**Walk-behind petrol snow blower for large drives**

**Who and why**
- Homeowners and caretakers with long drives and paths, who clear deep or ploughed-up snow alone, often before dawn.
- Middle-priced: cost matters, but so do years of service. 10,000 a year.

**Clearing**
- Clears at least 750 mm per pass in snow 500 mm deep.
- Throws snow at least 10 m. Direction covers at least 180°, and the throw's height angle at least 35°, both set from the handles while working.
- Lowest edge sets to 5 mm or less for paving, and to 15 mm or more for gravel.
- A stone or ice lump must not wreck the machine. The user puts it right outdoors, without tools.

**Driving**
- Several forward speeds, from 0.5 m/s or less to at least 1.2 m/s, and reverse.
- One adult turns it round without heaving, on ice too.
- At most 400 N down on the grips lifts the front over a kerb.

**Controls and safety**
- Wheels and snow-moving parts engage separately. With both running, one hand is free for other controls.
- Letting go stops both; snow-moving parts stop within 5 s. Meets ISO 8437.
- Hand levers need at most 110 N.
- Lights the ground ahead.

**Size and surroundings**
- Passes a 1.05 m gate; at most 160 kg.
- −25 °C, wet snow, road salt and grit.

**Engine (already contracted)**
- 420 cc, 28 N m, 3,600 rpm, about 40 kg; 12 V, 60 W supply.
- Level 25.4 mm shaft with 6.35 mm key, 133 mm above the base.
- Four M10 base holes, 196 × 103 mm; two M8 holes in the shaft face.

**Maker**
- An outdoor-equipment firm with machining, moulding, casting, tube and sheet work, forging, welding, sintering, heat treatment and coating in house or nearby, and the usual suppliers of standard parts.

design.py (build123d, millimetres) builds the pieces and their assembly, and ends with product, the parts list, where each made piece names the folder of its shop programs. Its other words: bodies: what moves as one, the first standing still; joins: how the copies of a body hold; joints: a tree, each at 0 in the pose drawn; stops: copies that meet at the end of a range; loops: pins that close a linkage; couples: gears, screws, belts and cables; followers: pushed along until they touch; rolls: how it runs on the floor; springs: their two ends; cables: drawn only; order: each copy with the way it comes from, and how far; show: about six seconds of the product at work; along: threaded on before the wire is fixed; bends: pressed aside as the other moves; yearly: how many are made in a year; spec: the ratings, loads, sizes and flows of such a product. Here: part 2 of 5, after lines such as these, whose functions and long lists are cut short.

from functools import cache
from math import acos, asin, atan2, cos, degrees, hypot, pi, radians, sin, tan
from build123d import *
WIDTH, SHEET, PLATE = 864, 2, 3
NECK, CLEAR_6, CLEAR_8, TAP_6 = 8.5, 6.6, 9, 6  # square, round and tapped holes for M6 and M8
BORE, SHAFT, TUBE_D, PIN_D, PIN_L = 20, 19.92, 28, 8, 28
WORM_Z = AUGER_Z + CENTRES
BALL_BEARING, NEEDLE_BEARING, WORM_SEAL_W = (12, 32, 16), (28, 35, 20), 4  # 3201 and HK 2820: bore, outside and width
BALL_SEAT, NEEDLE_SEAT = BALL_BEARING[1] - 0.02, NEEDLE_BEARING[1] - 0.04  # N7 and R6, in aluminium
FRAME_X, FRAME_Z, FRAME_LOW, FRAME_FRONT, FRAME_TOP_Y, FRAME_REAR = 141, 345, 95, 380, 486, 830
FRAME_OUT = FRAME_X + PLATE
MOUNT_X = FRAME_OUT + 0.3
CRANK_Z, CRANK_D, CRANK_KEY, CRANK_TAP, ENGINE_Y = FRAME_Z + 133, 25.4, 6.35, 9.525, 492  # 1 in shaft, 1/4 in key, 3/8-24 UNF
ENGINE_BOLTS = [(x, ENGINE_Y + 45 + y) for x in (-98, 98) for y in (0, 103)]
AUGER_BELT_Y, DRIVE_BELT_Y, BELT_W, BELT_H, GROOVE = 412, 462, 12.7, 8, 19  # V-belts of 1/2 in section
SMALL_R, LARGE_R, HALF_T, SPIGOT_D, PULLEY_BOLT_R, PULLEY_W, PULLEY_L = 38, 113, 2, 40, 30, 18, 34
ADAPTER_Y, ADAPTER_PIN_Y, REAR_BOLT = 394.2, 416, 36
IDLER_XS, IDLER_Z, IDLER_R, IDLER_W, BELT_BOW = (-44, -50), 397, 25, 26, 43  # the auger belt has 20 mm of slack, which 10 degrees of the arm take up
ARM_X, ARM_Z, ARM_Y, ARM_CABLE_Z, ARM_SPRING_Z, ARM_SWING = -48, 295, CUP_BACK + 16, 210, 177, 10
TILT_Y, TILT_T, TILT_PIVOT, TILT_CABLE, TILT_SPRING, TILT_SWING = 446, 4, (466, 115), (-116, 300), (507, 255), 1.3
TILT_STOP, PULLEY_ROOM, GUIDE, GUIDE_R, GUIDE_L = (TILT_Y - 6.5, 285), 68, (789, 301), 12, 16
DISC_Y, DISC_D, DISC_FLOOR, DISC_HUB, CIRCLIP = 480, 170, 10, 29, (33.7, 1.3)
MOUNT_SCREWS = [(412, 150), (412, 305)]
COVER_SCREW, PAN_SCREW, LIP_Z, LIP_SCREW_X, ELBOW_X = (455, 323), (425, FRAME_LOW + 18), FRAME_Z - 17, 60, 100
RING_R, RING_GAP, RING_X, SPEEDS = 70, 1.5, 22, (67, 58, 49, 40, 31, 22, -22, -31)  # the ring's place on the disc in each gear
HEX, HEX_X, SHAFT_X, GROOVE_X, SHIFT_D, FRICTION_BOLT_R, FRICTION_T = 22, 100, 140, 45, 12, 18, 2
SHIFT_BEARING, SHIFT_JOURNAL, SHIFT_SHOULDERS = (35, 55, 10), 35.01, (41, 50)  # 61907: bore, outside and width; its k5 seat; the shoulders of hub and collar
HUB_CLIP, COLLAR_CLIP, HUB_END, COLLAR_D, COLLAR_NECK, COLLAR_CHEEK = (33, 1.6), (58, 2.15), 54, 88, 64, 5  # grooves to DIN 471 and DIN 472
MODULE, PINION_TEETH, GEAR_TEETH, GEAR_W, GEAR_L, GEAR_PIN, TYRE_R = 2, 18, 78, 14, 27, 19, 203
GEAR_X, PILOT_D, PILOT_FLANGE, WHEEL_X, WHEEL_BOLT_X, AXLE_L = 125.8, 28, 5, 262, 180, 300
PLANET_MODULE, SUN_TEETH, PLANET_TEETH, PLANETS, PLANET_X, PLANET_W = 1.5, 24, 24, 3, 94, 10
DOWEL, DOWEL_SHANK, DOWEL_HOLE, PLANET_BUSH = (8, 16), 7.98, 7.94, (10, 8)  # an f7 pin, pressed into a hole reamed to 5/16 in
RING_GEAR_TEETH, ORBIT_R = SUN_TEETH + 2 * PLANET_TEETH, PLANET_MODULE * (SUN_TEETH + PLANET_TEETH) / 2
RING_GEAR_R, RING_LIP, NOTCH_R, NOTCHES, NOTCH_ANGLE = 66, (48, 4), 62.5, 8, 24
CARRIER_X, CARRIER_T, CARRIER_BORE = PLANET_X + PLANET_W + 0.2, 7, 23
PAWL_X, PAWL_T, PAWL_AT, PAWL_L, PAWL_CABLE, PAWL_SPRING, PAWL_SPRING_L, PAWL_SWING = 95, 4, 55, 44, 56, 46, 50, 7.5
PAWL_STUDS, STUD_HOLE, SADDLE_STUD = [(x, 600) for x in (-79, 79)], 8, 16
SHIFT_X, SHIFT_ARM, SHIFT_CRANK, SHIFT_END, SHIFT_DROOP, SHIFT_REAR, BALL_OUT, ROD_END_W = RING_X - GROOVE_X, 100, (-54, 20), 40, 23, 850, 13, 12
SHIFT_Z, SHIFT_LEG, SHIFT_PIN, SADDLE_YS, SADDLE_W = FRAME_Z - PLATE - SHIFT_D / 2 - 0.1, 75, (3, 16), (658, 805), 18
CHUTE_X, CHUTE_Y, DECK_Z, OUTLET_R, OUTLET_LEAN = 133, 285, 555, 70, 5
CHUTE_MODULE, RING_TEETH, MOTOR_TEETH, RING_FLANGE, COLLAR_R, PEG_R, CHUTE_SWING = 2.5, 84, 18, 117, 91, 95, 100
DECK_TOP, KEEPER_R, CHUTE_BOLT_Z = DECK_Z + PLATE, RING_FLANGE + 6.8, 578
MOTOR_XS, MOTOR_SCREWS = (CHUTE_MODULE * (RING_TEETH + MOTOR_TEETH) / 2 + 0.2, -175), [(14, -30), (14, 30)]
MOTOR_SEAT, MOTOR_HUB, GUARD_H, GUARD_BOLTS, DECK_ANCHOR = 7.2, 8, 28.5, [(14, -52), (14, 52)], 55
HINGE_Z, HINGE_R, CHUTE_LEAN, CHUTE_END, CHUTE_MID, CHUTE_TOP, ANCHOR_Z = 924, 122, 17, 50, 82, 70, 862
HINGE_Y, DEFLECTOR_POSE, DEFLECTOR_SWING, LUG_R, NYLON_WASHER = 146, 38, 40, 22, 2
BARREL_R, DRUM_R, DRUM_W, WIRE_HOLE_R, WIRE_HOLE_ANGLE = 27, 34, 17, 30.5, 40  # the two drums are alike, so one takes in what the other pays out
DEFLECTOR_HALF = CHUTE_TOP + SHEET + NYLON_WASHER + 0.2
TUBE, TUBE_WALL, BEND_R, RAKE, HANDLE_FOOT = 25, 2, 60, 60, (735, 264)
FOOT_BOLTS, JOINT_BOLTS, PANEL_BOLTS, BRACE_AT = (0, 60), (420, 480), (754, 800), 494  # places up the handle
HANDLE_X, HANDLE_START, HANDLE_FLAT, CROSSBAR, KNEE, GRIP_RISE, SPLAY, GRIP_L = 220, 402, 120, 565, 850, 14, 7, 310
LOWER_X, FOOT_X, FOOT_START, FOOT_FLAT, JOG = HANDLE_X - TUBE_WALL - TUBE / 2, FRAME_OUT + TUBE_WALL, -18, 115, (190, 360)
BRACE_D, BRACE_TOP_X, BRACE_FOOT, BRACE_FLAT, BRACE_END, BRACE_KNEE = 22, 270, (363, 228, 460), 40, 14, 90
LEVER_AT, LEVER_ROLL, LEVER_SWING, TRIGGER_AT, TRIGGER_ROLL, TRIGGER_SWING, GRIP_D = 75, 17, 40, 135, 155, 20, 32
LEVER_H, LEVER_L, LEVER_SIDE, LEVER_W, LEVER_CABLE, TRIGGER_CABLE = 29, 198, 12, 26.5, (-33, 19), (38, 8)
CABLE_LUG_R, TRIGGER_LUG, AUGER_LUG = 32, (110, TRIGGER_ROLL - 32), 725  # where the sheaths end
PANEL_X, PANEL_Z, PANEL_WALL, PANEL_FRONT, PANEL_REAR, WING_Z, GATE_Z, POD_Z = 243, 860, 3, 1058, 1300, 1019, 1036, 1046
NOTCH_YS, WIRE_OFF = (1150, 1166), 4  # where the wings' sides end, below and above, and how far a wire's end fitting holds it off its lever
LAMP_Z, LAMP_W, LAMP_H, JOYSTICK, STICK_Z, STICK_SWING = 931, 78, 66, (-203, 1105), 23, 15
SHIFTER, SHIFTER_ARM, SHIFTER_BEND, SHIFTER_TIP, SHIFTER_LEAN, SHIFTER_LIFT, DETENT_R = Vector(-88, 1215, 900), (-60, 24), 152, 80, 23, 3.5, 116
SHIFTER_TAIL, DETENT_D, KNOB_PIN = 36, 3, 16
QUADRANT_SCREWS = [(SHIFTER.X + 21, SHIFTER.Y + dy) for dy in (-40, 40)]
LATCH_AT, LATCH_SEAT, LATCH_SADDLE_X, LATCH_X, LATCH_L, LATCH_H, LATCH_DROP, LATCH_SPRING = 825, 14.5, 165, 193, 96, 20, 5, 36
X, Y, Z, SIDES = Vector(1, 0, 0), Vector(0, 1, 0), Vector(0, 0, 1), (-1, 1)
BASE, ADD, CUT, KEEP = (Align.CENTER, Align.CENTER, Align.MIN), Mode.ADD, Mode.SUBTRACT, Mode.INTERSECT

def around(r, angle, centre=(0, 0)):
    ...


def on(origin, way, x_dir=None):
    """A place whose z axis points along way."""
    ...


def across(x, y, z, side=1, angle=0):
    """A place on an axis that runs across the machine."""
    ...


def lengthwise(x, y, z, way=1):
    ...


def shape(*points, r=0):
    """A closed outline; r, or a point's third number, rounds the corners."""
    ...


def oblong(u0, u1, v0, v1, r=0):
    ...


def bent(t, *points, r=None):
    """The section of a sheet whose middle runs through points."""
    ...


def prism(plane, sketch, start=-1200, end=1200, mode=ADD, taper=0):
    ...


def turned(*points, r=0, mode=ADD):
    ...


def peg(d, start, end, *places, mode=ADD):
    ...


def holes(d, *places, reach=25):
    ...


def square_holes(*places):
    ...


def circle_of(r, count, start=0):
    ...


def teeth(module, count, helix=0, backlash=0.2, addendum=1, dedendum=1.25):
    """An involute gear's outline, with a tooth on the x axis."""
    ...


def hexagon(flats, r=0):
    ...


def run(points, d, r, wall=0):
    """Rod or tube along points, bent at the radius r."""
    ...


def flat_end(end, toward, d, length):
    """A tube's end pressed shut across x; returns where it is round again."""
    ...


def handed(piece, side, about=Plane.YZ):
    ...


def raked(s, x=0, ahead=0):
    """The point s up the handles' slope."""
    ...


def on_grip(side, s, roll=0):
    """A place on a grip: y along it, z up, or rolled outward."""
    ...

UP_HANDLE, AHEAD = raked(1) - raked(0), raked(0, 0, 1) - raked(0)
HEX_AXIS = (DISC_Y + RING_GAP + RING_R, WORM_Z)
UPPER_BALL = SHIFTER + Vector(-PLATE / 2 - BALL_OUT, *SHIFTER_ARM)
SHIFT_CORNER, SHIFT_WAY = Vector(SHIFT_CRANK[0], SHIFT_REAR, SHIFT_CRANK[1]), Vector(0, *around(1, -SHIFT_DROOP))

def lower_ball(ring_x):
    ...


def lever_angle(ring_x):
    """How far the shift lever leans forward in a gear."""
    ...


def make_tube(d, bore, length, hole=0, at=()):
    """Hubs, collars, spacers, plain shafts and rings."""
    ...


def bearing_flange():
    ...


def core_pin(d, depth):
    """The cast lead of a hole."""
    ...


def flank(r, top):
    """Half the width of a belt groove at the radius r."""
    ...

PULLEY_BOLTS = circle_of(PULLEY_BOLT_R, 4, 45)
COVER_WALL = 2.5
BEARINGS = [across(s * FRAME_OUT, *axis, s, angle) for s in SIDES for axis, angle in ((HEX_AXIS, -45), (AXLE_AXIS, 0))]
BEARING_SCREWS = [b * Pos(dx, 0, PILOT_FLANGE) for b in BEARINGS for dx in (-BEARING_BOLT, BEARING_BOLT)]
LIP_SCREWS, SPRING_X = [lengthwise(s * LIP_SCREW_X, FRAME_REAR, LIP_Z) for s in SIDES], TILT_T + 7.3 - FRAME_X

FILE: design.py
def make_frame():
    x, z, lip = FRAME_X + PLATE / 2, FRAME_Z - PLATE / 2, FRAME_REAR - PLATE / 2
    with BuildPart() as frame:
        prism(Plane.XZ, bent(PLATE, (-x, FRAME_LOW + 8), (-x, z), (x, z), (x, FRAME_LOW + 8)), 12 - FRAME_REAR, -FRAME_FRONT)
        prism(Plane.YZ, oblong(0, FRAME_TOP_Y, FRAME_Z - 10, 400, 3), mode=CUT)
        prism(Plane.YZ, oblong(0, ARM_Y + 12, ARM_SPRING_Z - 12, ARM_CABLE_Z + 12, 5), mode=CUT)  # passes the auger clutch's spring and cable
        for x0, x1 in ((20 - FRAME_X, SHIFT_X - 8), (SHIFT_X + 8, FRAME_X - 20)):
            prism(Plane.YZ, bent(PLATE, (FRAME_REAR - 20, z), (lip, z), (lip, LIP_Z - 11)), x0, x1)
        holes(PILOT_D, *BEARINGS)
        holes(CLEAR_6, *BEARING_SCREWS, *LIP_SCREWS, *[lengthwise(s * ELBOW_X, lip, LIP_Z) for s in SIDES], *[across(-x, *p) for p in (TILT_STOP, GUIDE)])
        holes(11, *[(*p, z) for p in ENGINE_BOLTS])
        holes(4, (SPRING_X + 5, TILT_SPRING[0], z))
        for d, places in ((CLEAR_6, [COVER_SCREW, PAN_SCREW, TILT_PIVOT]), (CLEAR_8, [*MOUNT_SCREWS, *[tuple(raked(s))[1:] for s in FOOT_BOLTS]])):
            holes(d, *[across(0, *p) for p in places], reach=200)
    return frame.part


def make_frame_cover():
    """Carries nothing; its four screws lie clear of the wheels."""
    x, y, z, front = MOUNT_X + SHEET / 2, FRAME_REAR + SHEET / 2, FRAME_LOW - SHEET / 2, PAN_SCREW[0] - 20
    with BuildPart() as cover:
        prism(Plane.YZ, bent(SHEET, (FRAME_FRONT, z), (y, z), (y, FRAME_Z - 7)), 1 - FRAME_OUT, FRAME_OUT - 1)
        prism(Plane.XY, oblong(-FRAME_OUT, FRAME_OUT, front - 5, 805), 0, 200, CUT)
        prism(Plane.XZ, bent(SHEET, (-x, z + 32), (-x, z), (x, z), (x, z + 32)), -800, -front)
        prism(Plane.XY, oblong(6 - FRAME_OUT, FRAME_OUT - 6, front - 10, 810), z - SHEET / 2, FRAME_LOW)
        prism(Plane.YZ, Pos(*TILT_PIVOT) * oblong(-9, 9, -9, 30, 5), mode=CUT)
        for px, pz in ((-ELBOW_X, LIP_Z), (SHIFT_X, SHIFT_Z), (ELBOW_X, LIP_Z)):
            prism(Plane.XZ, Pos(px, pz) * oblong(-9, 9, -9, 30, 5), mode=CUT)
        holes(CLEAR_6, *LIP_SCREWS, *[across(s * x, *PAN_SCREW) for s in SIDES])
    return cover.part


def make_flange_bearing():
    """Its boss fits the frame's punched hole, which sets the gears' centres."""
    with BuildPart() as bearing:
        extrude(bearing_flange(), PILOT_FLANGE)
        peg(PILOT_D - 0.1, GEAR_X + 0.2 - FRAME_OUT, 0)
        holes(BORE)
    return bearing.part


def make_tilt_plate():
    x, y, (spring_y, spring_z) = FRAME_X - 0.3 - TILT_T / 2, TILT_Y + TILT_T / 2, TILT_SPRING
    with BuildPart() as plate:
        prism(Plane.XY, bent(TILT_T, (-x, spring_y + 10), (-x, y), (x, y), (x, spring_y + 10)), FRAME_LOW + 7, TILT_CABLE[1] + 11)
        prism(Plane.YZ, shape((y - 5, 0), (y + 32, 0), (y + 32, spring_z - 40, 8), (spring_y + 9, spring_z - 12, 5), (spring_y + 9, spring_z + 9, 5), (y + 22, spring_z + 30, 5), (y + 22, 400), (y - 5, 400)), mode=KEEP)
        holes(12.2, lengthwise(0, y, WORM_Z))
        holes(5, lengthwise(TILT_CABLE[0], y, TILT_CABLE[1]), across(-x, *TILT_SPRING))
        holes(8.2, across(0, *TILT_PIVOT), reach=200)
    return plate.part


DISC_WEB, DISC_CLIP = DISC_Y - DRIVE_BELT_Y - HALF_T, DISC_FLOOR + BALL_BEARING[2]


def make_drive_disc(stock=0):
    seat, floor = BALL_SEAT / 2 - stock, DISC_FLOOR
    with BuildPart() as disc:
        turned((16.5, -stock), (DISC_D / 2, -stock), (DISC_D / 2 - 0.3, 8), (DISC_D / 2 - 4, 8), (DISC_D / 2 - 4.5, 4.5, 1), (SPIGOT_D / 2 + 0.3, 4.5, 1), (SPIGOT_D / 2 - 0.3, DISC_HUB),
               (seat, DISC_HUB), (seat - stock, floor + stock), (13.4, floor + stock), (13.6, floor - 3.5), (16.2, floor - 3.5))
        with PolarLocations(0, 4, 45):
            add(extrude(Pos(0, 0, 3) * oblong(19, DISC_D / 2 - 2, -2, 2), 5, taper=4, mode=Mode.PRIVATE))
        with Locations(*[(x, y, 3) for x, y, _ in PULLEY_BOLTS]):
            Cone(6.5, 6, DISC_WEB - 3, align=BASE)
        add([on((x, y, DISC_WEB), -Z) * core_pin(4.8, DISC_WEB - 4) for x, y, _ in PULLEY_BOLTS], mode=CUT)
        if not stock:
            peg(TAP_6, 4, DISC_WEB, *PULLEY_BOLTS, mode=CUT)
            peg(CIRCLIP[0], DISC_CLIP, DISC_CLIP + CIRCLIP[1], mode=CUT)  # DIN 472
    return disc.part


def make_hex_shaft():
    with BuildPart() as shaft:
        turned((0, -SHAFT_X), (SHAFT / 2 - 1, -SHAFT_X), (SHAFT / 2, 1 - SHAFT_X), (SHAFT / 2, SHAFT_X - 1), (SHAFT / 2 - 1, SHAFT_X), (0, SHAFT_X))
        prism(Plane.XY, hexagon(HEX), -HEX_X, HEX_X)
    return shaft.part


FRICTION_BOLTS, SHIFT_GROOVE = circle_of(FRICTION_BOLT_R, 3), (GROOVE_X - SHIFT_D / 2 - 0.3, GROOVE_X + SHIFT_D / 2 + 0.3)
SHIFT_SEAT_ZS, COLLAR_ENDS = (SHIFT_GROOVE[0], SHIFT_GROOVE[0] + SHIFT_BEARING[2]), (SHIFT_GROOVE[0] - COLLAR_CHEEK, SHIFT_GROOVE[1] + COLLAR_CHEEK)


def turn_down(d, start, end):
    turned((d / 2, start), (d, start), (d, end), (d / 2, end), mode=CUT)


def make_friction_hub(machined=True):
    near, far = SHIFT_SEAT_ZS
    with BuildPart() as hub:
        peg(50, FRICTION_T, 20)
        peg(SHIFT_SHOULDERS[0], FRICTION_T, HUB_END)
        prism(Plane.XY, hexagon(HEX + 0.25, 0.5), mode=CUT)
        if machined:
            turn_down(SHIFT_JOURNAL, near, HUB_END)
            turn_down(HUB_CLIP[0], far, far + HUB_CLIP[1])
            peg(TAP_6, 0, FRICTION_T + 11, *FRICTION_BOLTS, mode=CUT)
    return hub.part


def make_shift_collar(stock=0):
    """Stands still on a ball bearing while the hub turns; the shift shaft's end lies in its groove."""
    near, far = SHIFT_SEAT_ZS
    with BuildPart() as collar:
        peg(COLLAR_D, *COLLAR_ENDS)
        peg(SHIFT_SHOULDERS[1], *COLLAR_ENDS, mode=CUT)
        peg(SHIFT_BEARING[1] - 2 * stock, 0, far - stock, mode=CUT)
        if not stock:
            turn_down(COLLAR_NECK, *SHIFT_GROOVE)
            peg(COLLAR_CLIP[0], near - COLLAR_CLIP[1], near, mode=CUT)
    return collar.part


def friction_form(out):
    with BuildPart() as form:
        turned((0, -20), (0, out), (44 - out / 4, out, 5), (51 - out / 4, out + 3.5, 5), (RING_R, out + 3.5), (RING_R, -20))
    return form.part


def make_friction_plate():
    with BuildPart() as plate:
        add(friction_form(FRICTION_T))
        add(friction_form(0), mode=CUT)
        peg(2 * RING_R - 14, -5, 20, mode=KEEP)
        prism(Plane.XY, hexagon(HEX + 1), mode=CUT)
        holes(CLEAR_6 - 0.2, *FRICTION_BOLTS)
    return plate.part


def make_friction_ring():
    r = RING_R - 7
    with BuildPart() as ring:
        turned((54, -3.9, 0.6), (r + 0.1, -3.9), (r + 0.1, -5.5, 0.6), (RING_R, -5.5, 3), (RING_R, 5.5, 3), (r + 0.1, 5.5, 0.6), (r + 0.1, 3.9), (54, 3.9, 0.6))
    return ring.part


def make_sun_gear():
    """Sits on the hexagon's end; its flange keeps the planets on their pins."""
    with BuildPart() as sun:
        extrude(teeth(PLANET_MODULE, SUN_TEETH), PLANET_W)
        peg(2 * ORBIT_R - 16, -PLATE, 0)
        holes(BORE + 0.2)
        prism(Plane.XY, hexagon(HEX + 0.25, 0.5), -PLATE, HEX_X + 0.1 - PLANET_X, CUT)
    return sun.part


def make_planet():
    with BuildPart() as planet:
        prism(Plane.XY, Rot(0, 0, 180 / PLANET_TEETH) * teeth(PLANET_MODULE, PLANET_TEETH), 0.1, PLANET_W - 0.1)
        holes(PLANET_BUSH[0])
    return planet.part


def make_ring_gear():
    """Held by the pawl, it makes the carrier drive; let go, it spins and frees that wheel."""
    with BuildPart() as ring:
        with BuildSketch() as section:
            Circle(RING_GEAR_R)
            with PolarLocations(0, NOTCHES):
                add(shape((0, 0), *[around(2 * RING_GEAR_R, s * NOTCH_ANGLE / 2) for s in SIDES]), mode=CUT)
            Circle(NOTCH_R)
            fillet(section.vertices(), 0.4)
            Circle(RING_LIP[0], mode=CUT)
        extrude(amount=PLANET_W + RING_LIP[1])
        prism(Plane.XY, Rot(0, 0, 180 / RING_GEAR_TEETH) * teeth(PLANET_MODULE, RING_GEAR_TEETH, 0, -0.2, 1.25, 0.9), 0, PLANET_W + 0.1, CUT)
    return ring.part


PLANET_PINS, CARRIER_L = circle_of(ORBIT_R, PLANETS), GEAR_X - CARRIER_X


def make_carrier(stock=0):
    """Carries the planets and the ring gear; its pinion drives the axle's gear."""
    with BuildPart() as carrier:
        extrude(teeth(MODULE, PINION_TEETH), CARRIER_L)
        peg(2 * RING_LIP[0] - 0.4, 0, CARRIER_T)
        peg(2 * RING_LIP[0] + 10, RING_LIP[1], CARRIER_T)
        holes(CARRIER_BORE - stock)
        holes(DOWEL_HOLE - stock, *PLANET_PINS)
    return carrier.part


TOOTH_R = (RING_GEAR_R + NOTCH_R) / 2
PAWL_PIVOT = around(PAWL_L, PAWL_AT - 90, around(TOOTH_R, PAWL_AT, HEX_AXIS))  # on the tangent at the tooth, so the load neither lifts it nor draws it in
PAWL_PULL = [Vector(PAWL_X + dx, PAWL_PIVOT[0] - 6 - dy, PAWL_PIVOT[1] + PAWL_SPRING) for dx, dy in ((4.6, 0), (9, PAWL_SPRING_L))]  # the spring's ends


def make_pawl(drilled=True):
    tip, near, far = NOTCH_R + 0.03 - TOOTH_R, PAWL_L - 4, PAWL_L + 4
    with BuildPart() as pawl:
        with BuildSketch():
            add(Rot(0, 0, PAWL_AT) * shape((tip, far, 0.5), (10, far, 4), (13, -10.5, 9), (-10.5, -10.5, 9), (-10.5, 2.5, 5), (2.5, 24, 15), (4, near, 1), (tip, near, 0.5)))
            add(shape((-6, 0), (10, 0), (6, PAWL_CABLE + 7, 5), (-6, PAWL_CABLE + 7, 5)))
        extrude(amount=PAWL_T / 2, both=True)
        holes(8.2)
        if drilled:
            holes(4, (0, PAWL_CABLE), (0, PAWL_SPRING))
    return pawl.part

def make_pawl_bracket():
    """Each ear carries a pawl, and a tab for its spring."""
    (y, low), x, z, hook = PAWL_PIVOT, PAWL_X - PLATE / 2, FRAME_Z - 1.5 * PLATE, PAWL_PULL[1]
    tab = hook.Y - 0.5 - PLATE / 2
    front, rear = tab + 8, PAWL_STUDS[0][1] + 26
    with BuildPart() as bracket:
        prism(Plane.XZ, bent(PLATE, (-x, low - 12), (-x, z), (x, z), (x, low - 12)), -y - 20, -front)
        prism(Plane.YZ, shape((front, FRAME_Z), (front, hook.Z - 7), (front + 8, hook.Z - 7, 4), (y - 17, low + 20, 20), (y - 6, low - 10, 8), (y + 16, low - 6, 8), (rear, z - 10, 10), (rear, FRAME_Z)), mode=KEEP)
        for s in SIDES:
            prism(Plane.XY, bent(PLATE, (s * x, front + 1), (s * x, tab), (s * (hook.X + 9), tab)), hook.Z - 7, hook.Z + 7)
            holes(3, lengthwise(s * (hook.X + 2), tab, hook.Z), reach=PLATE)
        holes(CLEAR_6, across(0, y, low), reach=FRAME_X)
        holes(STUD_HOLE, *[(*p, z) for p in PAWL_STUDS])
    return bracket.part


def make_gear(drilled=True):
    with BuildPart() as gear:
        extrude(Rot(0, 0, 180 / GEAR_TEETH) * teeth(MODULE, GEAR_TEETH, backlash=0.25), GEAR_W)
        peg(31, 0, GEAR_L)
        holes(BORE, reach=60)
        holes(40, *circle_of(48, 6, 30))
        if drilled:
            holes(PIN_D, on((0, 0, GEAR_PIN), X))
    return gear.part


AXLE_HOLES = (GEAR_X - GEAR_PIN, WHEEL_BOLT_X)


def make_half_axle():
    with BuildPart() as axle:
        peg(SHAFT, 0.2, AXLE_L)
        holes(PIN_D, on((0, 0, AXLE_HOLES[0]), X))
        holes(PIN_D + 0.2, on((0, 0, AXLE_HOLES[1]), X))
    return axle.part


AXLE_TUBE = 26, 20.2, 2 * (GEAR_X - GEAR_L - 0.3)  # greased; it holds the half axles in line, and slips only while one wheel runs free

SHIFT_PATH = [(0, HEX_AXIS[0] + COLLAR_NECK / 2 + 2, -SHIFT_ARM), (0, HEX_AXIS[0] + SHIFT_LEG, -SHIFT_ARM), (0, HEX_AXIS[0] + SHIFT_LEG, 0), (0, SHIFT_REAR, 0), SHIFT_CORNER, SHIFT_CORNER + SHIFT_WAY * SHIFT_END]
SHIFT_BEND, SHIFT_TIP = 18, on(SHIFT_PATH[-1], SHIFT_WAY, X)
SHIFT_HOLES = [across(0, SADDLE_YS[1] + s * ((SADDLE_W + SHIFT_PIN[0]) / 2 + 0.2), 0) for s in SIDES]  # a pin each side of the rear saddle holds the shaft endwise


def make_shift_shaft():
    """Its crank ends square to the shift rod, so that the rod end turns, and tilts only 4 degrees."""
    with BuildPart() as shaft:
        run(SHIFT_PATH, SHIFT_D, SHIFT_BEND)
        peg(8, -18, 0, SHIFT_TIP, mode=CUT)
        holes(SHIFT_PIN[0], *SHIFT_HOLES, reach=SHIFT_D)
    return shaft.part


# ---- Chute ----

RING_WALL, RING_H = 3, 15
CHUTE_BOLTS = [on((*around(COLLAR_R - RING_WALL - 0.25, a), CHUTE_BOLT_Z - DECK_TOP), (*around(-1, a), 0)) for a in (0, 90, 180)]


def make_chute_ring(drilled=True):
    root, top = CHUTE_MODULE * (RING_TEETH / 2 - 1.25), CHUTE_BOLT_Z - DECK_TOP + 8
    with BuildPart() as ring:
        prism(Plane.XY, teeth(CHUTE_MODULE, RING_TEETH, backlash=0.4), 1, RING_WALL + 8)
        turned((0, 0), (root - 2.6, 0), (root - 2.4, RING_H), (0, RING_H), mode=CUT)
        turned((OUTLET_R + 1, 0), (RING_FLANGE, 0), (RING_FLANGE, RING_WALL), (COLLAR_R + 0.3, RING_WALL), (COLLAR_R - 0.1, top), (COLLAR_R - RING_WALL + 0.1, top),
               (COLLAR_R - RING_WALL - 0.3, RING_WALL), (OUTLET_R + 1, RING_WALL))
        peg(6, -PLATE, 0, (0, -PEG_R))
        if drilled:
            holes(CLEAR_6, *CHUTE_BOLTS, reach=5)
    return ring.part


def make_keeper():
    with BuildPart() as keeper:
        turned((3.3, 0), (6.4, 0), (6.5, RING_WALL + 0.4), (13.5, RING_WALL + 0.4), (13.45, RING_WALL + 3.4, 0.5), (3.3, RING_WALL + 3.4))
    return keeper.part


def motor_flats(play=0):
    with BuildSketch() as section:
        Circle(5 + play)
        Rectangle(8 + 2 * play, 12, mode=KEEP)
    return section.sketch


def make_chute_pinion():
    with BuildPart() as pinion:
        extrude(Rot(0, 0, 180 / MOTOR_TEETH) * teeth(CHUTE_MODULE, MOTOR_TEETH), MOTOR_HUB)
        prism(Plane.XY, motor_flats(0.05), mode=CUT)
    return pinion.part


def guard_body(inset):
    with BuildPart() as body:
        prism(Plane.XY, oblong(-45, 41 - inset, inset - 41, 41 - inset, 14 - inset), PLATE, GUARD_H - inset, taper=1.5)
    return body.part


def guard_room():
    """What the chute and its ring sweep."""
    with BuildPart() as room:
        turned((0, PLATE), (RING_FLANGE + 2, PLATE), (RING_FLANGE + 1.8, 8), (110, 8), (109.4, GUARD_H), (0, GUARD_H))
    return Pos(-MOTOR_XS[0], 0, 0) * room.part


def make_pinion_guard():
    with BuildPart() as guard:
        prism(Plane.XY, Pos(GUARD_BOLTS[0][0], 0) * oblong(-11, 11, -63, 63, 8), PLATE, PLATE + COVER_WALL, taper=1)
        add(guard_body(0))
        add([guard_body(COVER_WALL), guard_room()], mode=CUT)
        holes(CLEAR_6, *GUARD_BOLTS)
    return guard.part


WIRE_HOLES = [around(WIRE_HOLE_R, 90 + s * WIRE_HOLE_ANGLE) for s in SIDES]


def make_motor_drum():
    with BuildPart() as drum:
        peg(2 * BARREL_R, 0, MOTOR_HUB)
        peg(2 * DRUM_R, MOTOR_HUB - 3, MOTOR_HUB)
        prism(Plane.XY, motor_flats(0.05), mode=CUT)
        holes(3, *WIRE_HOLES)
    return drum.part


def chute_form(out):
    """The room in the chute: round at the foot, flat above, and curved about the deflector's hinge."""
    hinge, rear = Vector(0, HINGE_Y - CHUTE_Y, HINGE_Z), COLLAR_R + 0.2
    section = lambda half, r, back, front: shape((-half - out, front), (half + out, front), (half + out, back + out, r + out), (-half - out, back + out, r + out))
    leaning, back = Pos(hinge) * Rot(CHUTE_LEAN, 0, 0), lambda below: (HINGE_R + below * sin(radians(CHUTE_LEAN))) / cos(radians(CHUTE_LEAN))
    with BuildPart() as form:
        loft([*[Pos(0, 0, z) * section(rear, 80, rear, -180) for z in (DECK_TOP, 600)],
              *[Pos(hinge - Z * below) * section(half, r, back(below), -90) for below, half, r in ((110, CHUTE_MID, 24), (50, CHUTE_MID, 16), (34, CHUTE_TOP, 12))],
              leaning * section(CHUTE_TOP, 12, HINGE_R, -90)], ruled=True)
        revolve(leaning * section(CHUTE_TOP, 12, HINGE_R, 20), Axis(hinge, X), 90 - CHUTE_LEAN)
        prism(Plane.YZ, Pos(hinge.Y, hinge.Z) * Rot(0, 0, CHUTE_LEAN) * oblong(-90, 60, 0, 60), -CHUTE_TOP - out, CHUTE_TOP + out)
    return form.part


def chute_side():
    hinge = (HINGE_Y - CHUTE_Y, HINGE_Z)
    return shape((-40, 570), (120, 570), (120, 1000), around(150, CHUTE_END, hinge), around(60, CHUTE_END, hinge), (hinge[0] - 22, HINGE_Z + 30, 15), (hinge[0] - 22, HINGE_Z - 70, 30), (-40, 610, 30))


def stop_slot():
    with BuildSketch() as slot:
        with Locations((HINGE_Y - CHUTE_Y, HINGE_Z)):
            SlotArc(Edge.make_circle(LUG_R, start_angle=0, end_angle=DEFLECTOR_SWING), 6.4)
    return slot.sketch


ANCHOR_Y = HINGE_Y + 6


def make_chute():
    with BuildPart() as chute:
        add(chute_form(SHEET))
        add(chute_form(0), mode=CUT)
        prism(Plane.YZ, chute_side(), mode=KEEP)
        prism(Plane.YZ, stop_slot(), -100, 0, CUT)
        square_holes(*[across(s * CHUTE_TOP, HINGE_Y - CHUTE_Y, HINGE_Z) for s in SIDES], across(-CHUTE_MID, ANCHOR_Y - CHUTE_Y, ANCHOR_Z))
        holes(CLEAR_6, *[Pos(0, 0, DECK_TOP) * p for p in CHUTE_BOLTS], reach=8)
    return chute.part


def deflector_form(out):
    """About its hinge: y along the throw, z toward its back."""
    r = HINGE_R + SHEET + 4 + out
    with BuildPart() as form:
        prism(Plane.YZ, shape((-70, -40), (130, -40), (130, r - 13), (55, r, 20 + out), (-70, r)), -DEFLECTOR_HALF - out, DEFLECTOR_HALF + out)
        fillet([e for e in form.edges() if e.center().Z > r - 14 and abs(e.center().X) > DEFLECTOR_HALF - 1], 10 + out)
    return form.part


DEFLECTOR_SIDE = shape((-55, 160), (-55, 95, 10), (-26, -22, 20), (26, -22, 20), (112, 55, 15), (112, 160))
DEFLECTOR_LUG = around(LUG_R, 90 + DEFLECTOR_POSE)


def make_deflector():
    with BuildPart() as deflector:
        add(deflector_form(SHEET))
        add(deflector_form(0), mode=CUT)
        prism(Plane.YZ, DEFLECTOR_SIDE, mode=KEEP)
        holes(8.3, across(0, 0, 0), reach=100)
        holes(6.2, across(DEFLECTOR_HALF, *DEFLECTOR_LUG))
    return deflector.part


def make_cable_drum():
    """Drives the deflector by its lug."""
    with BuildPart() as drum:
        turned((4.15, 0), (BARREL_R - 0.2, 0), (BARREL_R + 0.1, DRUM_W - 3), (DRUM_R, DRUM_W - 3), (DRUM_R - 0.1, DRUM_W, 1), (BARREL_R - 2.7, DRUM_W), (BARREL_R - 3, 3), (7.6, 3), (7.3, DRUM_W), (4.35, DRUM_W))
        peg(6, -2 * SHEET - NYLON_WASHER - 1, 1, (-LUG_R, 0))
        peg(3, DRUM_W - 3, DRUM_W, *WIRE_HOLES, mode=CUT)
    return drum.part


def make_cable_anchor():
    with BuildPart() as anchor:
        prism(Plane.XZ, bent(PLATE, (-PLATE / 2, -13), (-PLATE / 2, 20), (-20, 20)), -32, 32)
        holes(CLEAR_8, across(0, 0, 0))
        holes(4, (-13, -24, 20), (-13, 24, 20))
    return anchor.part


# ---- Handles and controls ----

LOWER_PATH = [raked(s, side * x) for side in SIDES for s, x in ((FOOT_START, FOOT_X), (JOG[0], FOOT_X), (JOG[1], LOWER_X), (CROSSBAR, LOWER_X))[::-side]]


def make_lower_handle():
    with BuildPart() as handle:
        start, end = [flat_end(LOWER_PATH[k], LOWER_PATH[n], TUBE, FOOT_FLAT) for k, n in ((0, 1), (-1, -2))]
        run([start, *LOWER_PATH[1:-1], end], TUBE, BEND_R, TUBE_WALL)
        holes(CLEAR_8, *[across(*raked(s)) for s in FOOT_BOLTS + JOINT_BOLTS], reach=300)
    return handle.part


def handle_path(side):
    return [raked(HANDLE_START, side * HANDLE_X), raked(KNEE, side * HANDLE_X), on_grip(side, GRIP_L).position]


def handle_holes(side):
    """Diameter and place of each cross hole."""
    pivots = [on_grip(side, s, roll) * Rot(0, 90 * side, 0) for s, roll in ((LEVER_AT, LEVER_ROLL), (TRIGGER_AT, TRIGGER_ROLL - 180))]
    return [(d, across(*raked(s, side * HANDLE_X), side)) for d, places in ((CLEAR_8, JOINT_BOLTS), (CLEAR_6, PANEL_BOLTS)) for s in places] + [(6.2, p) for p in pivots]


def make_upper_handle(side):
    path = handle_path(side)
    with BuildPart() as handle:
        run([flat_end(*path[:2], TUBE, HANDLE_FLAT), *path[1:]], TUBE, BEND_R, TUBE_WALL)
        for d, place in handle_holes(side):
            holes(d, place)
    return handle.part


BRACE_TOP = raked(BRACE_AT, BRACE_TOP_X)
BRACE_RUN = Vector(0, *BRACE_FOOT[1:]) - raked(BRACE_AT)
BRACE_L, BRACE_OUT = BRACE_RUN.length, BRACE_FOOT[0] - BRACE_TOP_X
BRACE_PATH = [Vector(0, -BRACE_END), Vector(0, BRACE_KNEE), Vector(BRACE_OUT, BRACE_L - BRACE_KNEE), Vector(BRACE_OUT, BRACE_L + BRACE_END)]
BRACE_HOLES = (CLEAR_8, across(0, 0, 0)), (CLEAR_8, across(BRACE_OUT, BRACE_L, 0)), (4, Pos(BRACE_PATH[2] * 0.94 + BRACE_PATH[1] * 0.06))  # the last one drains it


def make_brace():
    with BuildPart() as brace:
        start, end = [flat_end(BRACE_PATH[k], BRACE_PATH[n], BRACE_D, BRACE_FLAT + BRACE_END) for k, n in ((0, 1), (-1, -2))]
        run([start, *BRACE_PATH[1:-1], end], BRACE_D, BEND_R, TUBE_WALL)
        for d, place in BRACE_HOLES:
            holes(d, place)
    return brace.part


def make_brace_bracket(side):
    """y runs up the handle, z ahead of it."""
    inner, outer, top = HANDLE_X + TUBE_WALL + PLATE / 2, BRACE_TOP_X - TUBE_WALL - PLATE / 2, JOINT_BOLTS[1] + 17
    low, knee = JOINT_BOLTS[0] - 16, BRACE_AT - 26
    with BuildPart() as bracket:
        prism(Plane.XZ, bent(PLATE, (inner, -15), (inner, 22), (outer, 22), (outer, -15)), -top, -low)
        prism(Plane.YZ, shape((top - 1, -15), (BRACE_AT + 16, -15, 8), (BRACE_AT + 16, 14, 8), (top - 1, 14)), outer - PLATE / 2, outer + PLATE / 2)
        prism(Plane.XY, shape((inner + 9, low - 1), (inner + 9, low + 22, 3), (outer - 9, knee, 3), (outer + 9, knee), (outer + 9, low - 1)), mode=CUT)
        holes(CLEAR_8, *[across(inner, s, 0) for s in JOINT_BOLTS], across(outer, BRACE_AT, 0), reach=5)
    return handed(bracket.part, side)


def make_lever(height, swing, length, cable, step, *side):
    """A channel over the handle, drawn closed; open, its front edge rests on the tube. side is its outline from the nose back."""
    x, top = LEVER_W / 2 + SHEET / 2, height + SHEET
    front = (TUBE / 2 - height * cos(radians(swing))) / sin(radians(swing))
    with BuildPart() as lever:
        prism(Plane.XZ, bent(SHEET, (-x, -12), (-x, top - SHEET / 2), (x, top - SHEET / 2), (x, -12)), -length, 50)
        prism(Plane.YZ, shape((front, top + 1), (front, step, 1), *side, (length, side[-1][1], 2), (length, top + 1)), mode=KEEP)
        holes(6.2, across(0, 0, 0))
        holes(4, across(0, *cable))
    return lever.part


def make_clutch_lever():
    (y, z), low = LEVER_CABLE, LEVER_H + SHEET - LEVER_SIDE
    return make_lever(LEVER_H, LEVER_SWING, LEVER_L, LEVER_CABLE, z + 7, (y - 8, z + 7, 6), (y - 8, z - 5, 6), (-8, -11, 8), (10, -11, 5), (30, low, 12))


def make_trigger():
    return make_lever(GRIP_D / 2, TRIGGER_SWING, 120, TRIGGER_CABLE, 11, (-13, 7, 3), (-13, -11, 5), (10, -11, 5), (50, -1, 8), (58, 9, 4))


def make_cable_lug():
    with BuildPart() as lug:
        extrude(shape((-12, 7), (12, 7), (6.5, CABLE_LUG_R + 7, 5), (-6.5, CABLE_LUG_R + 7, 5)), PLATE / 2, both=True)
        holes(TUBE + 0.2)
        holes(4, (0, CABLE_LUG_R))
    return lug.part


LATCH = Pos(raked(LATCH_AT, 0, LATCH_SEAT - SHIFT_D / 2 - 0.1)) * Rot(-LATCH_DROP, 0, 0)
LATCH_HOOK = (LATCH * Pos(LATCH_X - 4, LATCH_SPRING)).position
LATCH_PULL = LATCH_HOOK, LATCH_HOOK + AHEAD * (raked(0, 0, LATCH_SEAT) - LATCH_HOOK).dot(AHEAD)
LATCH_ROD_L = 2 * (HANDLE_X - TUBE / 2 - PLATE - 2.5)


def make_panel_brace():  # ties the two handles together, and carries the latch
    """y runs up the handle, z ahead of it."""
    x, z, low, high, top = HANDLE_X - TUBE / 2 - PLATE / 2, LATCH_SEAT + PLATE / 2, PANEL_BOLTS[0] - 12, PANEL_BOLTS[1] + 12, LATCH_AT + 26
    with BuildPart() as brace:
        prism(Plane.XZ, bent(PLATE, (-x, -10), (-x, z), (x, z), (x, -10)), -top, -low)
        prism(Plane.XY, shape((20 - x, low - 1), (x - 20, low - 1), (x - 70, high - 33, 20), (70 - x, high - 33, 20)), mode=CUT)
        prism(Plane.XY, shape((15 - LATCH_SADDLE_X, top + 1), (LATCH_SADDLE_X - 15, top + 1), (x - 75, high, 12), (75 - x, high, 12)), mode=CUT)
        holes(CLEAR_6, *[across(0, s, 0) for s in PANEL_BOLTS], reach=HANDLE_X)
        holes(3, (LATCH_HOOK.X, (LATCH_HOOK - raked(0)).dot(UP_HANDLE), z))
    return brace.part


def make_latch_arm():  # its tab rides on a lever's cam
    x, h, flat, end = LATCH_X + PLATE / 2, LATCH_H / 2, LATCH_X + 2 * PLATE, LATCH_X + 17
    tip = h - (end - flat) * tan(radians(LEVER_ROLL))
    with BuildPart() as arm:
        prism(Plane.XY, bent(PLATE, (x, 1), (x, LATCH_L), (end, LATCH_L)), -h, h)
        prism(Plane.XZ, shape((0, -h), (flat, -h), (end, -tip, 2), (end, tip, 2), (flat, h), (0, h)), mode=KEEP)
        holes(SHIFT_D + 0.2, across(x, 0, 0))
        holes(3, across(x, LATCH_SPRING, 0))
    return arm.part


def make_cam(arcs):
    """Open, the drive lever's cam holds the latch down; closed, it lets it rise behind the tooth of the auger lever's cam.
    Its ramp is steepest at the closed end, so it pushes the latch out while the drive cable still pulls hard."""
    with BuildPart() as cam:
        with BuildSketch():
            with BuildLine():
                front, rear = [CenterArc((0, 0), r, start, end - start) for r, start, end in arcs]
                TangentArc(front @ 1, rear @ 0, tangent=front % 1)
                FilletPolyline(rear @ 1, around(13, arcs[1][2]), (12, -13), (12, 12), (-12, 12), front @ 0, radius=4)
            make_face()
        extrude(amount=PLATE / 2, both=True)
        holes(6.2)
    return cam.part


SLEEVE_AT, SLEEVE_WALL, SLEEVE_HALF = 80, 3, LEVER_W / 2 + SHEET - 0.35


def sleeve_body(wall):
    half, length = SLEEVE_HALF + wall, LEVER_L - SLEEVE_AT + 16 + wall
    with BuildPart() as body:
        prism(Plane.XZ, shape((-half, 0), (half, 0), (half, length, half - 0.5), (-half, length, half - 0.5)), -LEVER_SIDE / 2 - wall, LEVER_SIDE / 2 + wall)
        fillet([e for e in body.edges() if e.center().Z > 1 and abs(e.center().Y) > LEVER_SIDE / 2 - 1], 1.5 + 1.8 * wall)
    return body.part


def make_lever_sleeve():
    with BuildPart() as sleeve:
        add(sleeve_body(SLEEVE_WALL))
        add(sleeve_body(0), mode=CUT)
    return sleeve.part


PANEL_LEAN = 3

def panel_body(inset):
    """Wings over the handles, two faceted pods with brows, and the lamp's recess between them."""
    def plan(x0, x1, y0, y1, bevel0, bevel1):
        x0, x1, y0, y1, bevel0, bevel1 = x0 + inset, x1 - inset, y0 + inset, y1 - inset, bevel0 - 0.6 * inset, bevel1 - 0.6 * inset
        return shape((x0, y1), (x0, y0 + bevel0), (x0 + bevel0, y0), (x1 - bevel1, y0), (x1, y0 + bevel1), (x1, y1), r=6 - inset)

    def block(*rows, side=1):
        """Each row is a height and a plan, bevelled at its two front corners."""
        body = loft([Pos(0, 0, z - inset * (0, 0.4, 1)[(k > 0) + (k == len(rows) - 1)]) * plan(*row) for k, (z, *row) in enumerate(rows)], ruled=True, mode=Mode.PRIVATE)
        add(handed(body, side))
    front, rear, lean = PANEL_FRONT, PANEL_REAR, tan(radians(PANEL_LEAN))
    with BuildPart() as body:
        block((PANEL_Z, -PANEL_X, PANEL_X, front + 2, 1186, 5, 5), (WING_Z, 1.6 - PANEL_X, PANEL_X - 1.6, front + 22, 1183, 5, 5))
        block((PANEL_Z, -76, 76, front, rear - 6, 5, 5), (1014, -74, 74, front + (1014 - PANEL_Z) * lean, rear - 9, 5, 5), (GATE_Z, -73, 73, front + 28, rear - 12, 5, 5))
        for s in SIDES:
            block((PANEL_Z, 46, 203, front - 22, 1150, 9, 6), (950, 51, 201, front - 18, 1148, 20, 6), (967, 52, 200, front - 17, 1147, 22, 24), (990, 60, 180, front + 3, 1140, 12, 24), side=s)
            block((PANEL_Z, 140, 230, front - 14, 1135, 6, 44), (955, 160, 229, front - 11, 1133, 6, 41), (1000, 182, 228, front + 10, 1131, 6, 20), (1015, 193, 216, front + 25, 1129, 6, 6), side=s)
            block((PANEL_Z, 49, 192, front - 7, rear, 12, 40), (1030, 53, 187, front - 1, rear - 4, 13, 39), (POD_Z, 56, 168, front + 20, rear - 10, 8, 18), side=s)
        gate = shape((-116 - inset, front - 9), (-80 + inset, front - 9), (-80 + inset, 1155 - inset), (-40, 1155 - inset), (-40, rear), (-116 - inset, rear))
        prism(Plane.XY, gate, GATE_Z - inset, POD_Z + 1, CUT, -2)
    return body.part


LAMP = Pos(0, PANEL_FRONT + (LAMP_Z - PANEL_Z) * tan(radians(PANEL_LEAN)), LAMP_Z) * Rot(90 - PANEL_LEAN, 0, 0)
SHIFT_RANGE = [lever_angle(SPEEDS[k]) for k in (-1, 0)]


def panel_cuts():
    """Holes in the top and notches for the handles and the clutch wires; the lamp's window; the holes in the right wing."""
    rise = GATE_Z - SHIFTER.Z
    rear, front = [SHIFTER.Y - rise * tan(radians(a)) - s * 8 / cos(radians(a)) for a, s in zip(SHIFT_RANGE, SIDES)]
    with BuildPart() as top:
        prism(Plane.XY, oblong(SHIFTER.X - PLATE / 2 - SHIFTER_LIFT, SHIFTER.X + 2, front, rear), GATE_Z - PANEL_WALL, GATE_Z, taper=-1)
        peg(CLEAR_6, GATE_Z - PANEL_WALL, GATE_Z, *QUADRANT_SCREWS)
        peg(16.4, WING_Z - PANEL_WALL, WING_Z, JOYSTICK)
    with BuildPart() as notches:
        for s in SIDES:
            prism(Plane.XZ, shape(*[(s * x, z) for x, z in ((LATCH_X - 3, PANEL_Z), (PANEL_X + 1, PANEL_Z), (PANEL_X + 1, WING_Z), (LATCH_X - 1, WING_Z))]))
        prism(Plane.YZ, shape((NOTCH_YS[0], PANEL_Z), (1190, PANEL_Z), (1190, WING_Z), (NOTCH_YS[1], WING_Z)), mode=KEEP)
    with BuildPart() as window:
        prism(Plane(LAMP), oblong(-LAMP_W / 2, LAMP_W / 2, -LAMP_H / 2, LAMP_H / 2, 4), -PANEL_WALL - 1, 65, taper=-4)
    return top.part, notches.part, window.part

def make_panel(drilled=True):
    with BuildPart() as panel:
        add(panel_body(0))
        add(panel_body(PANEL_WALL), mode=CUT)
        add(panel_cuts(), mode=CUT)
        if drilled:
            holes(CLEAR_6, *[across(*raked(s, side * PANEL_X)) for side in SIDES for s in PANEL_BOLTS], reach=8)
    return panel.part


KNOB = Pos(0, 0, SHIFTER_BEND) * Rot(0, -SHIFTER_LEAN, 0) * Pos(0, 0, SHIFTER_TIP)
SHIFTER_PINS = across(0, 0, DETENT_R), KNOB * on((0, 0, -KNOB_PIN), X)


def make_shift_lever(drilled=True):
    """Pushed aside, it rocks on its tail and draws its pin out of the quadrant."""
    y, z = SHIFTER_ARM
    with BuildPart() as lever:
        prism(Plane.XZ, bent(PLATE, (0, -50), (0, SHIFTER_BEND), around(SHIFTER_TIP, 90 + SHIFTER_LEAN, (0, SHIFTER_BEND)), r=2 * PLATE), -90, 90)
        prism(Plane.YZ, shape((10, -SHIFTER_TAIL, 5), (14, 30, 10), (8, 100, 10), (8, 170, 10), (6.2, 192, 10), (6.2, 260), (-6.2, 260), (-6.2, 192, 10), (-8, 170, 10), (-8, 100, 10), (-14, 30, 10),
                              (y - 6, z + 15, 10), (y - 17, z - 10, 10), (-14, -12, 10), (-10, -SHIFTER_TAIL, 5)), mode=KEEP)
        holes(8.3, across(0, 0, 0), across(0, y, z))
        if drilled:
            holes(DETENT_D, *SHIFTER_PINS)
    return lever.part


def make_quadrant():  # one hole for each gear
    x, top = PLATE, GATE_Z - PANEL_WALL - SHIFTER.Z - PLATE / 2
    with BuildPart() as quadrant:
        prism(Plane.XZ, bent(PLATE, (x, -50), (x, top), (x + 27, top)), -60, 60)
        prism(Plane.YZ, shape((-26, -SHIFTER_TAIL - 3, 6), (26, -SHIFTER_TAIL - 3, 6), (54, 100, 10), (54, 160), (-54, 160), (-54, 100, 10)), mode=KEEP)
        holes(CLEAR_6, across(0, 0, 0))
        holes(DETENT_D + 0.2, *[across(0, *around(DETENT_R, 90 + lever_angle(ring_x))) for ring_x in SPEEDS])
        holes(CLEAR_6, *[(px - SHIFTER.X, py - SHIFTER.Y, top) for px, py in QUADRANT_SCREWS])
    return quadrant.part


ROD = UPPER_BALL - lower_ball(RING_X)
ROD_START = 23
ROD_L = round(ROD.length - ROD_START - 17)


def make_shift_rod():
    return make_tube(8, 0, ROD_L)


# ---- Standard parts and bought units ----

HEADS = {5: (8, 3.5, 6.2), 6: (10, 4, 7), 8: (13, 5.3, 9.2), CRANK_TAP: (14.3, 6), 10: (16, 6.4), 12: (18, 7.5)}  # across flats, head, locknut


@cache
def make_bolt(d, length):
    with BuildPart() as bolt:
        extrude(hexagon(HEADS[d][0]), HEADS[d][1])
        peg(d, -length, 0)
    return bolt.part


@cache
def make_nut(d):
    with BuildPart() as nut:
        extrude(hexagon(HEADS[d][0]), HEADS[d][2] * 0.74)
        peg(HEADS[d][0] - 1, 0, HEADS[d][2])
        holes(d)
    return nut.part


def make_plain_nut(d, flats, height):
    with BuildPart() as nut:
        extrude(hexagon(flats), height)
        holes(d)
    return nut.part


def make_weld_screw():
    with BuildPart() as screw:
        peg(12, -1.7, 0)
        peg(5, 0, 12)
    return screw.part


def make_weld_stud():
    with BuildPart() as stud:
        peg(7.5, 0, 0.8)
        peg(6, 0, 16)
    return stud.part


def make_weld_nut(d, side, height):
    with BuildPart() as nut:
        Box(side, side, height, align=BASE)
        holes(d)
    return nut.part


@cache
def make_carriage_bolt(length):
    with BuildPart() as bolt:
        turned((0, -length), (4, -length), (4, 0), (9.5, 0), (9.5, 1), (5, 3.8, 9), (0, 3.8))
        extrude(oblong(-4.1, 4.1, -4.1, 4.1, 1), -1.9)
    return bolt.part


@cache
def make_shoulder_screw(shoulder):
    with BuildPart() as screw:
        turned((0, -shoulder - 11), (3, -shoulder - 11), (3, -shoulder), (4, -shoulder), (4, 0), (6.5, 0), (6.5, 5.5), (0, 5.5))
        prism(Plane.XY, hexagon(4), 2, 6, CUT)
    return screw.part


def make_key(w, length):
    with BuildPart() as key:
        with BuildSketch():
            SlotOverall(length, w)
        extrude(amount=w)
    return key.part


def make_clip():
    with BuildPart() as clip:
        run([(14, 0), (-16, 0), (-16, -9), (-10, -9), (-5.1, -1.6), (0, -6), (5.1, -1.6), (10, -9), (15, -9)], 1.8, 2)
    return clip.part


def make_rear_bearing():
    with BuildPart() as housing:
        extrude(shape((-10, -REAR_BOLT - 10), (10, -REAR_BOLT - 10), (32, 0), (10, REAR_BOLT + 10), (-10, REAR_BOLT + 10), (-32, 0), r=10), 3)
        turned((0, 0), (26, 0), (26, 16, 4), (0, 16))
        holes(29.2)
        holes(CLEAR_8, (0, -REAR_BOLT), (0, REAR_BOLT))
        turned((0, 4), (18.1, 4), (18.1, 12), (0, 12), mode=CUT)
    with BuildPart() as ring:
        turned((10, 0.2), (14.5, 0.2), (14.5, 4.1), (18, 4.1), (18, 11.9), (14.5, 11.9), (14.5, 20), (10, 20))
    return housing.part, ring.part


def make_idler():
    w = IDLER_W / 2
    with BuildPart() as wheel:
        turned((8.1, -8), (IDLER_R - 3, -8), (IDLER_R - 3, -10), (IDLER_R + 5, -10), (IDLER_R, -8.5), (IDLER_R, 8.5), (IDLER_R + 5, 10), (IDLER_R - 3, 10), (IDLER_R - 3, 8), (8.1, 8))
    with BuildPart() as sleeve:
        turned((4.1, -w), (10, -w), (10, -8.1), (8, -8.1), (8, 8.1), (10, 8.1), (10, w), (4.1, w))
    return sleeve.part, wheel.part


def make_belt(idler_x, bow=0):
    """Runs round both pulleys and behind the idler; bow is how far its slack hangs out."""
    span = CRANK_Z - WORM_Z
    wheels = [(Vector(0, 0), LARGE_R), *[(Vector(bow, span / 2 + 10), 80)] * (bow > 0), (Vector(0, span), SMALL_R), (Vector(idler_x, IDLER_Z - WORM_Z), -IDLER_R)]
    pairs = list(zip(wheels, wheels[1:] + wheels[:1]))
    normals = [degrees(atan2((b - a).Y, (b - a).X) - acos((ra - rb) / (b - a).length)) for (a, ra), (b, rb) in pairs]
    with BuildLine() as path:
        for ((a, ra), (b, rb)), before, angle in zip(pairs, normals[-1:] + normals, normals):
            CenterArc(a, abs(ra), before + 180 * (ra < 0), (angle - before) % 360 - 360 * (ra < 0))
            Line(around(ra, angle, tuple(a)), around(rb, angle, tuple(b)))
    section = shape(*[(r, s * flank(r, LARGE_R)) for r, s in ((LARGE_R, -1), (LARGE_R, 1), (LARGE_R - BELT_H, 1), (LARGE_R - BELT_H, -1))])
    with BuildPart() as belt:
        sweep(Plane.XZ.rotated((0, 0, normals[-1])) * section, path.wire())
    return belt.part


def make_guide_pulley():
    with BuildPart() as pulley:
        turned((4.1, 0.2), (8, 0.2), (8, 6.5), (GUIDE_R + 4, 6.5), (GUIDE_R + 4, 7.7), (GUIDE_R, 10), (GUIDE_R, 12), (GUIDE_R + 4, 14.3), (GUIDE_R + 4, GUIDE_L - 0.2), (4.1, GUIDE_L - 0.2))
    return pulley.part


ELBOW_R, ELBOW_OUT = 16, 24


def make_cable_elbow():
    """With its outer lock nut; the sheath ends in it, and its thread sets the cable's play."""
    with BuildPart() as elbow:
        add(make_plain_nut(5, 10, 3))
        run([(0, 0, -12), (0, 0, ELBOW_OUT), (ELBOW_OUT, 0, ELBOW_OUT)], 6, ELBOW_R, 1.2)
    return elbow.part


def make_circlip(d, bore, t):
    with BuildPart() as clip:
        add(make_tube(d, bore, t))
        prism(Plane.XY, oblong(0, d, -4, 4), mode=CUT)
    return clip.part


def make_wheel():
    with BuildPart() as tyre:
        turned((102, -62), (150, -84, 30), (TYRE_R, -76, 18), (TYRE_R, 76, 18), (150, 84, 30), (102, 62))
        groove = Pos(TYRE_R - 14, 0, 12) * Rot(20, 0, 0) * Box(30, 36, 90, align=(Align.MIN, Align.CENTER, Align.MIN), mode=Mode.PRIVATE)
        add([Rot(0, 0, 12 * k) * Rot(180 * (k % 2), 0, 0) * groove for k in range(30)], mode=CUT)
    hub = FRAME_OUT + PILOT_FLANGE + 0.3 - WHEEL_X
    with BuildPart() as rim:
        turned((10.05, hub), (15, hub), (15, -4), (70, -4), (98, -25), (98, -64), (108, -66.8), (102, -62), (102, 62), (108, 66.8), (98, 64), (98, 25), (70, 4), (15, 4), (15, 40), (10.05, 40))
        holes(PIN_D + 0.2, on((0, 0, WHEEL_BOLT_X - WHEEL_X), X))
    return rim.part, tyre.part


def make_saddle():
    r = SHIFT_D / 2 + 0.1
    with BuildPart() as saddle:
        prism(Plane.XZ, shape((-24, 0), (24, 0), (24, 2), (r + 2, 2), (r + 2, 2 * r + 2, r + 1.9), (-r - 2, 2 * r + 2, r + 1.9), (-r - 2, 2), (-24, 2)), -SADDLE_W / 2, SADDLE_W / 2)
        prism(Plane.XZ, shape((-r, -1), (r, -1), (r, 2 * r, r - 0.1), (-r, 2 * r, r - 0.1)), mode=CUT)
        holes(STUD_HOLE, *circle_of(SADDLE_STUD, 2))
    return saddle.part


SOCKET_L, ROD_END_L = 30, 36


def make_rod_end():
    with BuildPart() as ball:
        Sphere(7.95)
        Box(20, 20, ROD_END_W, mode=KEEP)
        holes(8.02)
    with BuildPart() as eye:
        peg(24, -4.5, 4.5)
        peg(8.8, 0, 14, on((0, 0, 0), X))
        peg(12.5, 13, ROD_END_L, on((0, 0, 0), X))
        Sphere(8, mode=CUT)
        peg(8, 19, ROD_END_L, on((0, 0, 0), X), mode=CUT)
    return ball.part, eye.part


def make_ball_joint():
    with BuildPart() as stud:
        Sphere(6.5)
        peg(6, -BALL_OUT, 0)
        prism(Plane.XY, hexagon(11), -BALL_OUT, 3 - BALL_OUT)
        peg(8, -BALL_OUT - 14, -BALL_OUT)
    with BuildPart() as socket:
        Sphere(10)
        peg(13, 0, SOCKET_L, on((0, 0, 0), X))
        Sphere(6.55, mode=CUT)
        turned((0, -2.5), (5.6, -2.5), (12, -7), (12, -12), (0, -12), mode=CUT)
        peg(8, 13, SOCKET_L, on((0, 0, 0), X), mode=CUT)
    return stud.part, socket.part


def make_gear_motor():
    with BuildPart() as motor:
        prism(Plane.XY, oblong(-28, 42, -38, 38, 10), -30, 0)
        peg(42, -100, -30, (18, 0))
        peg(10.1, -12, 0, mode=CUT)
        peg(6, -12, 0, *MOTOR_SCREWS, mode=CUT)
    with BuildPart() as shaft:
        peg(10, -11.9, MOTOR_SEAT)
        prism(Plane.XY, motor_flats(), MOTOR_SEAT, MOTOR_SEAT + MOTOR_HUB - 0.5)
        peg(6, 0, MOTOR_SEAT + MOTOR_HUB + 9.5)
    return motor.part, shaft.part
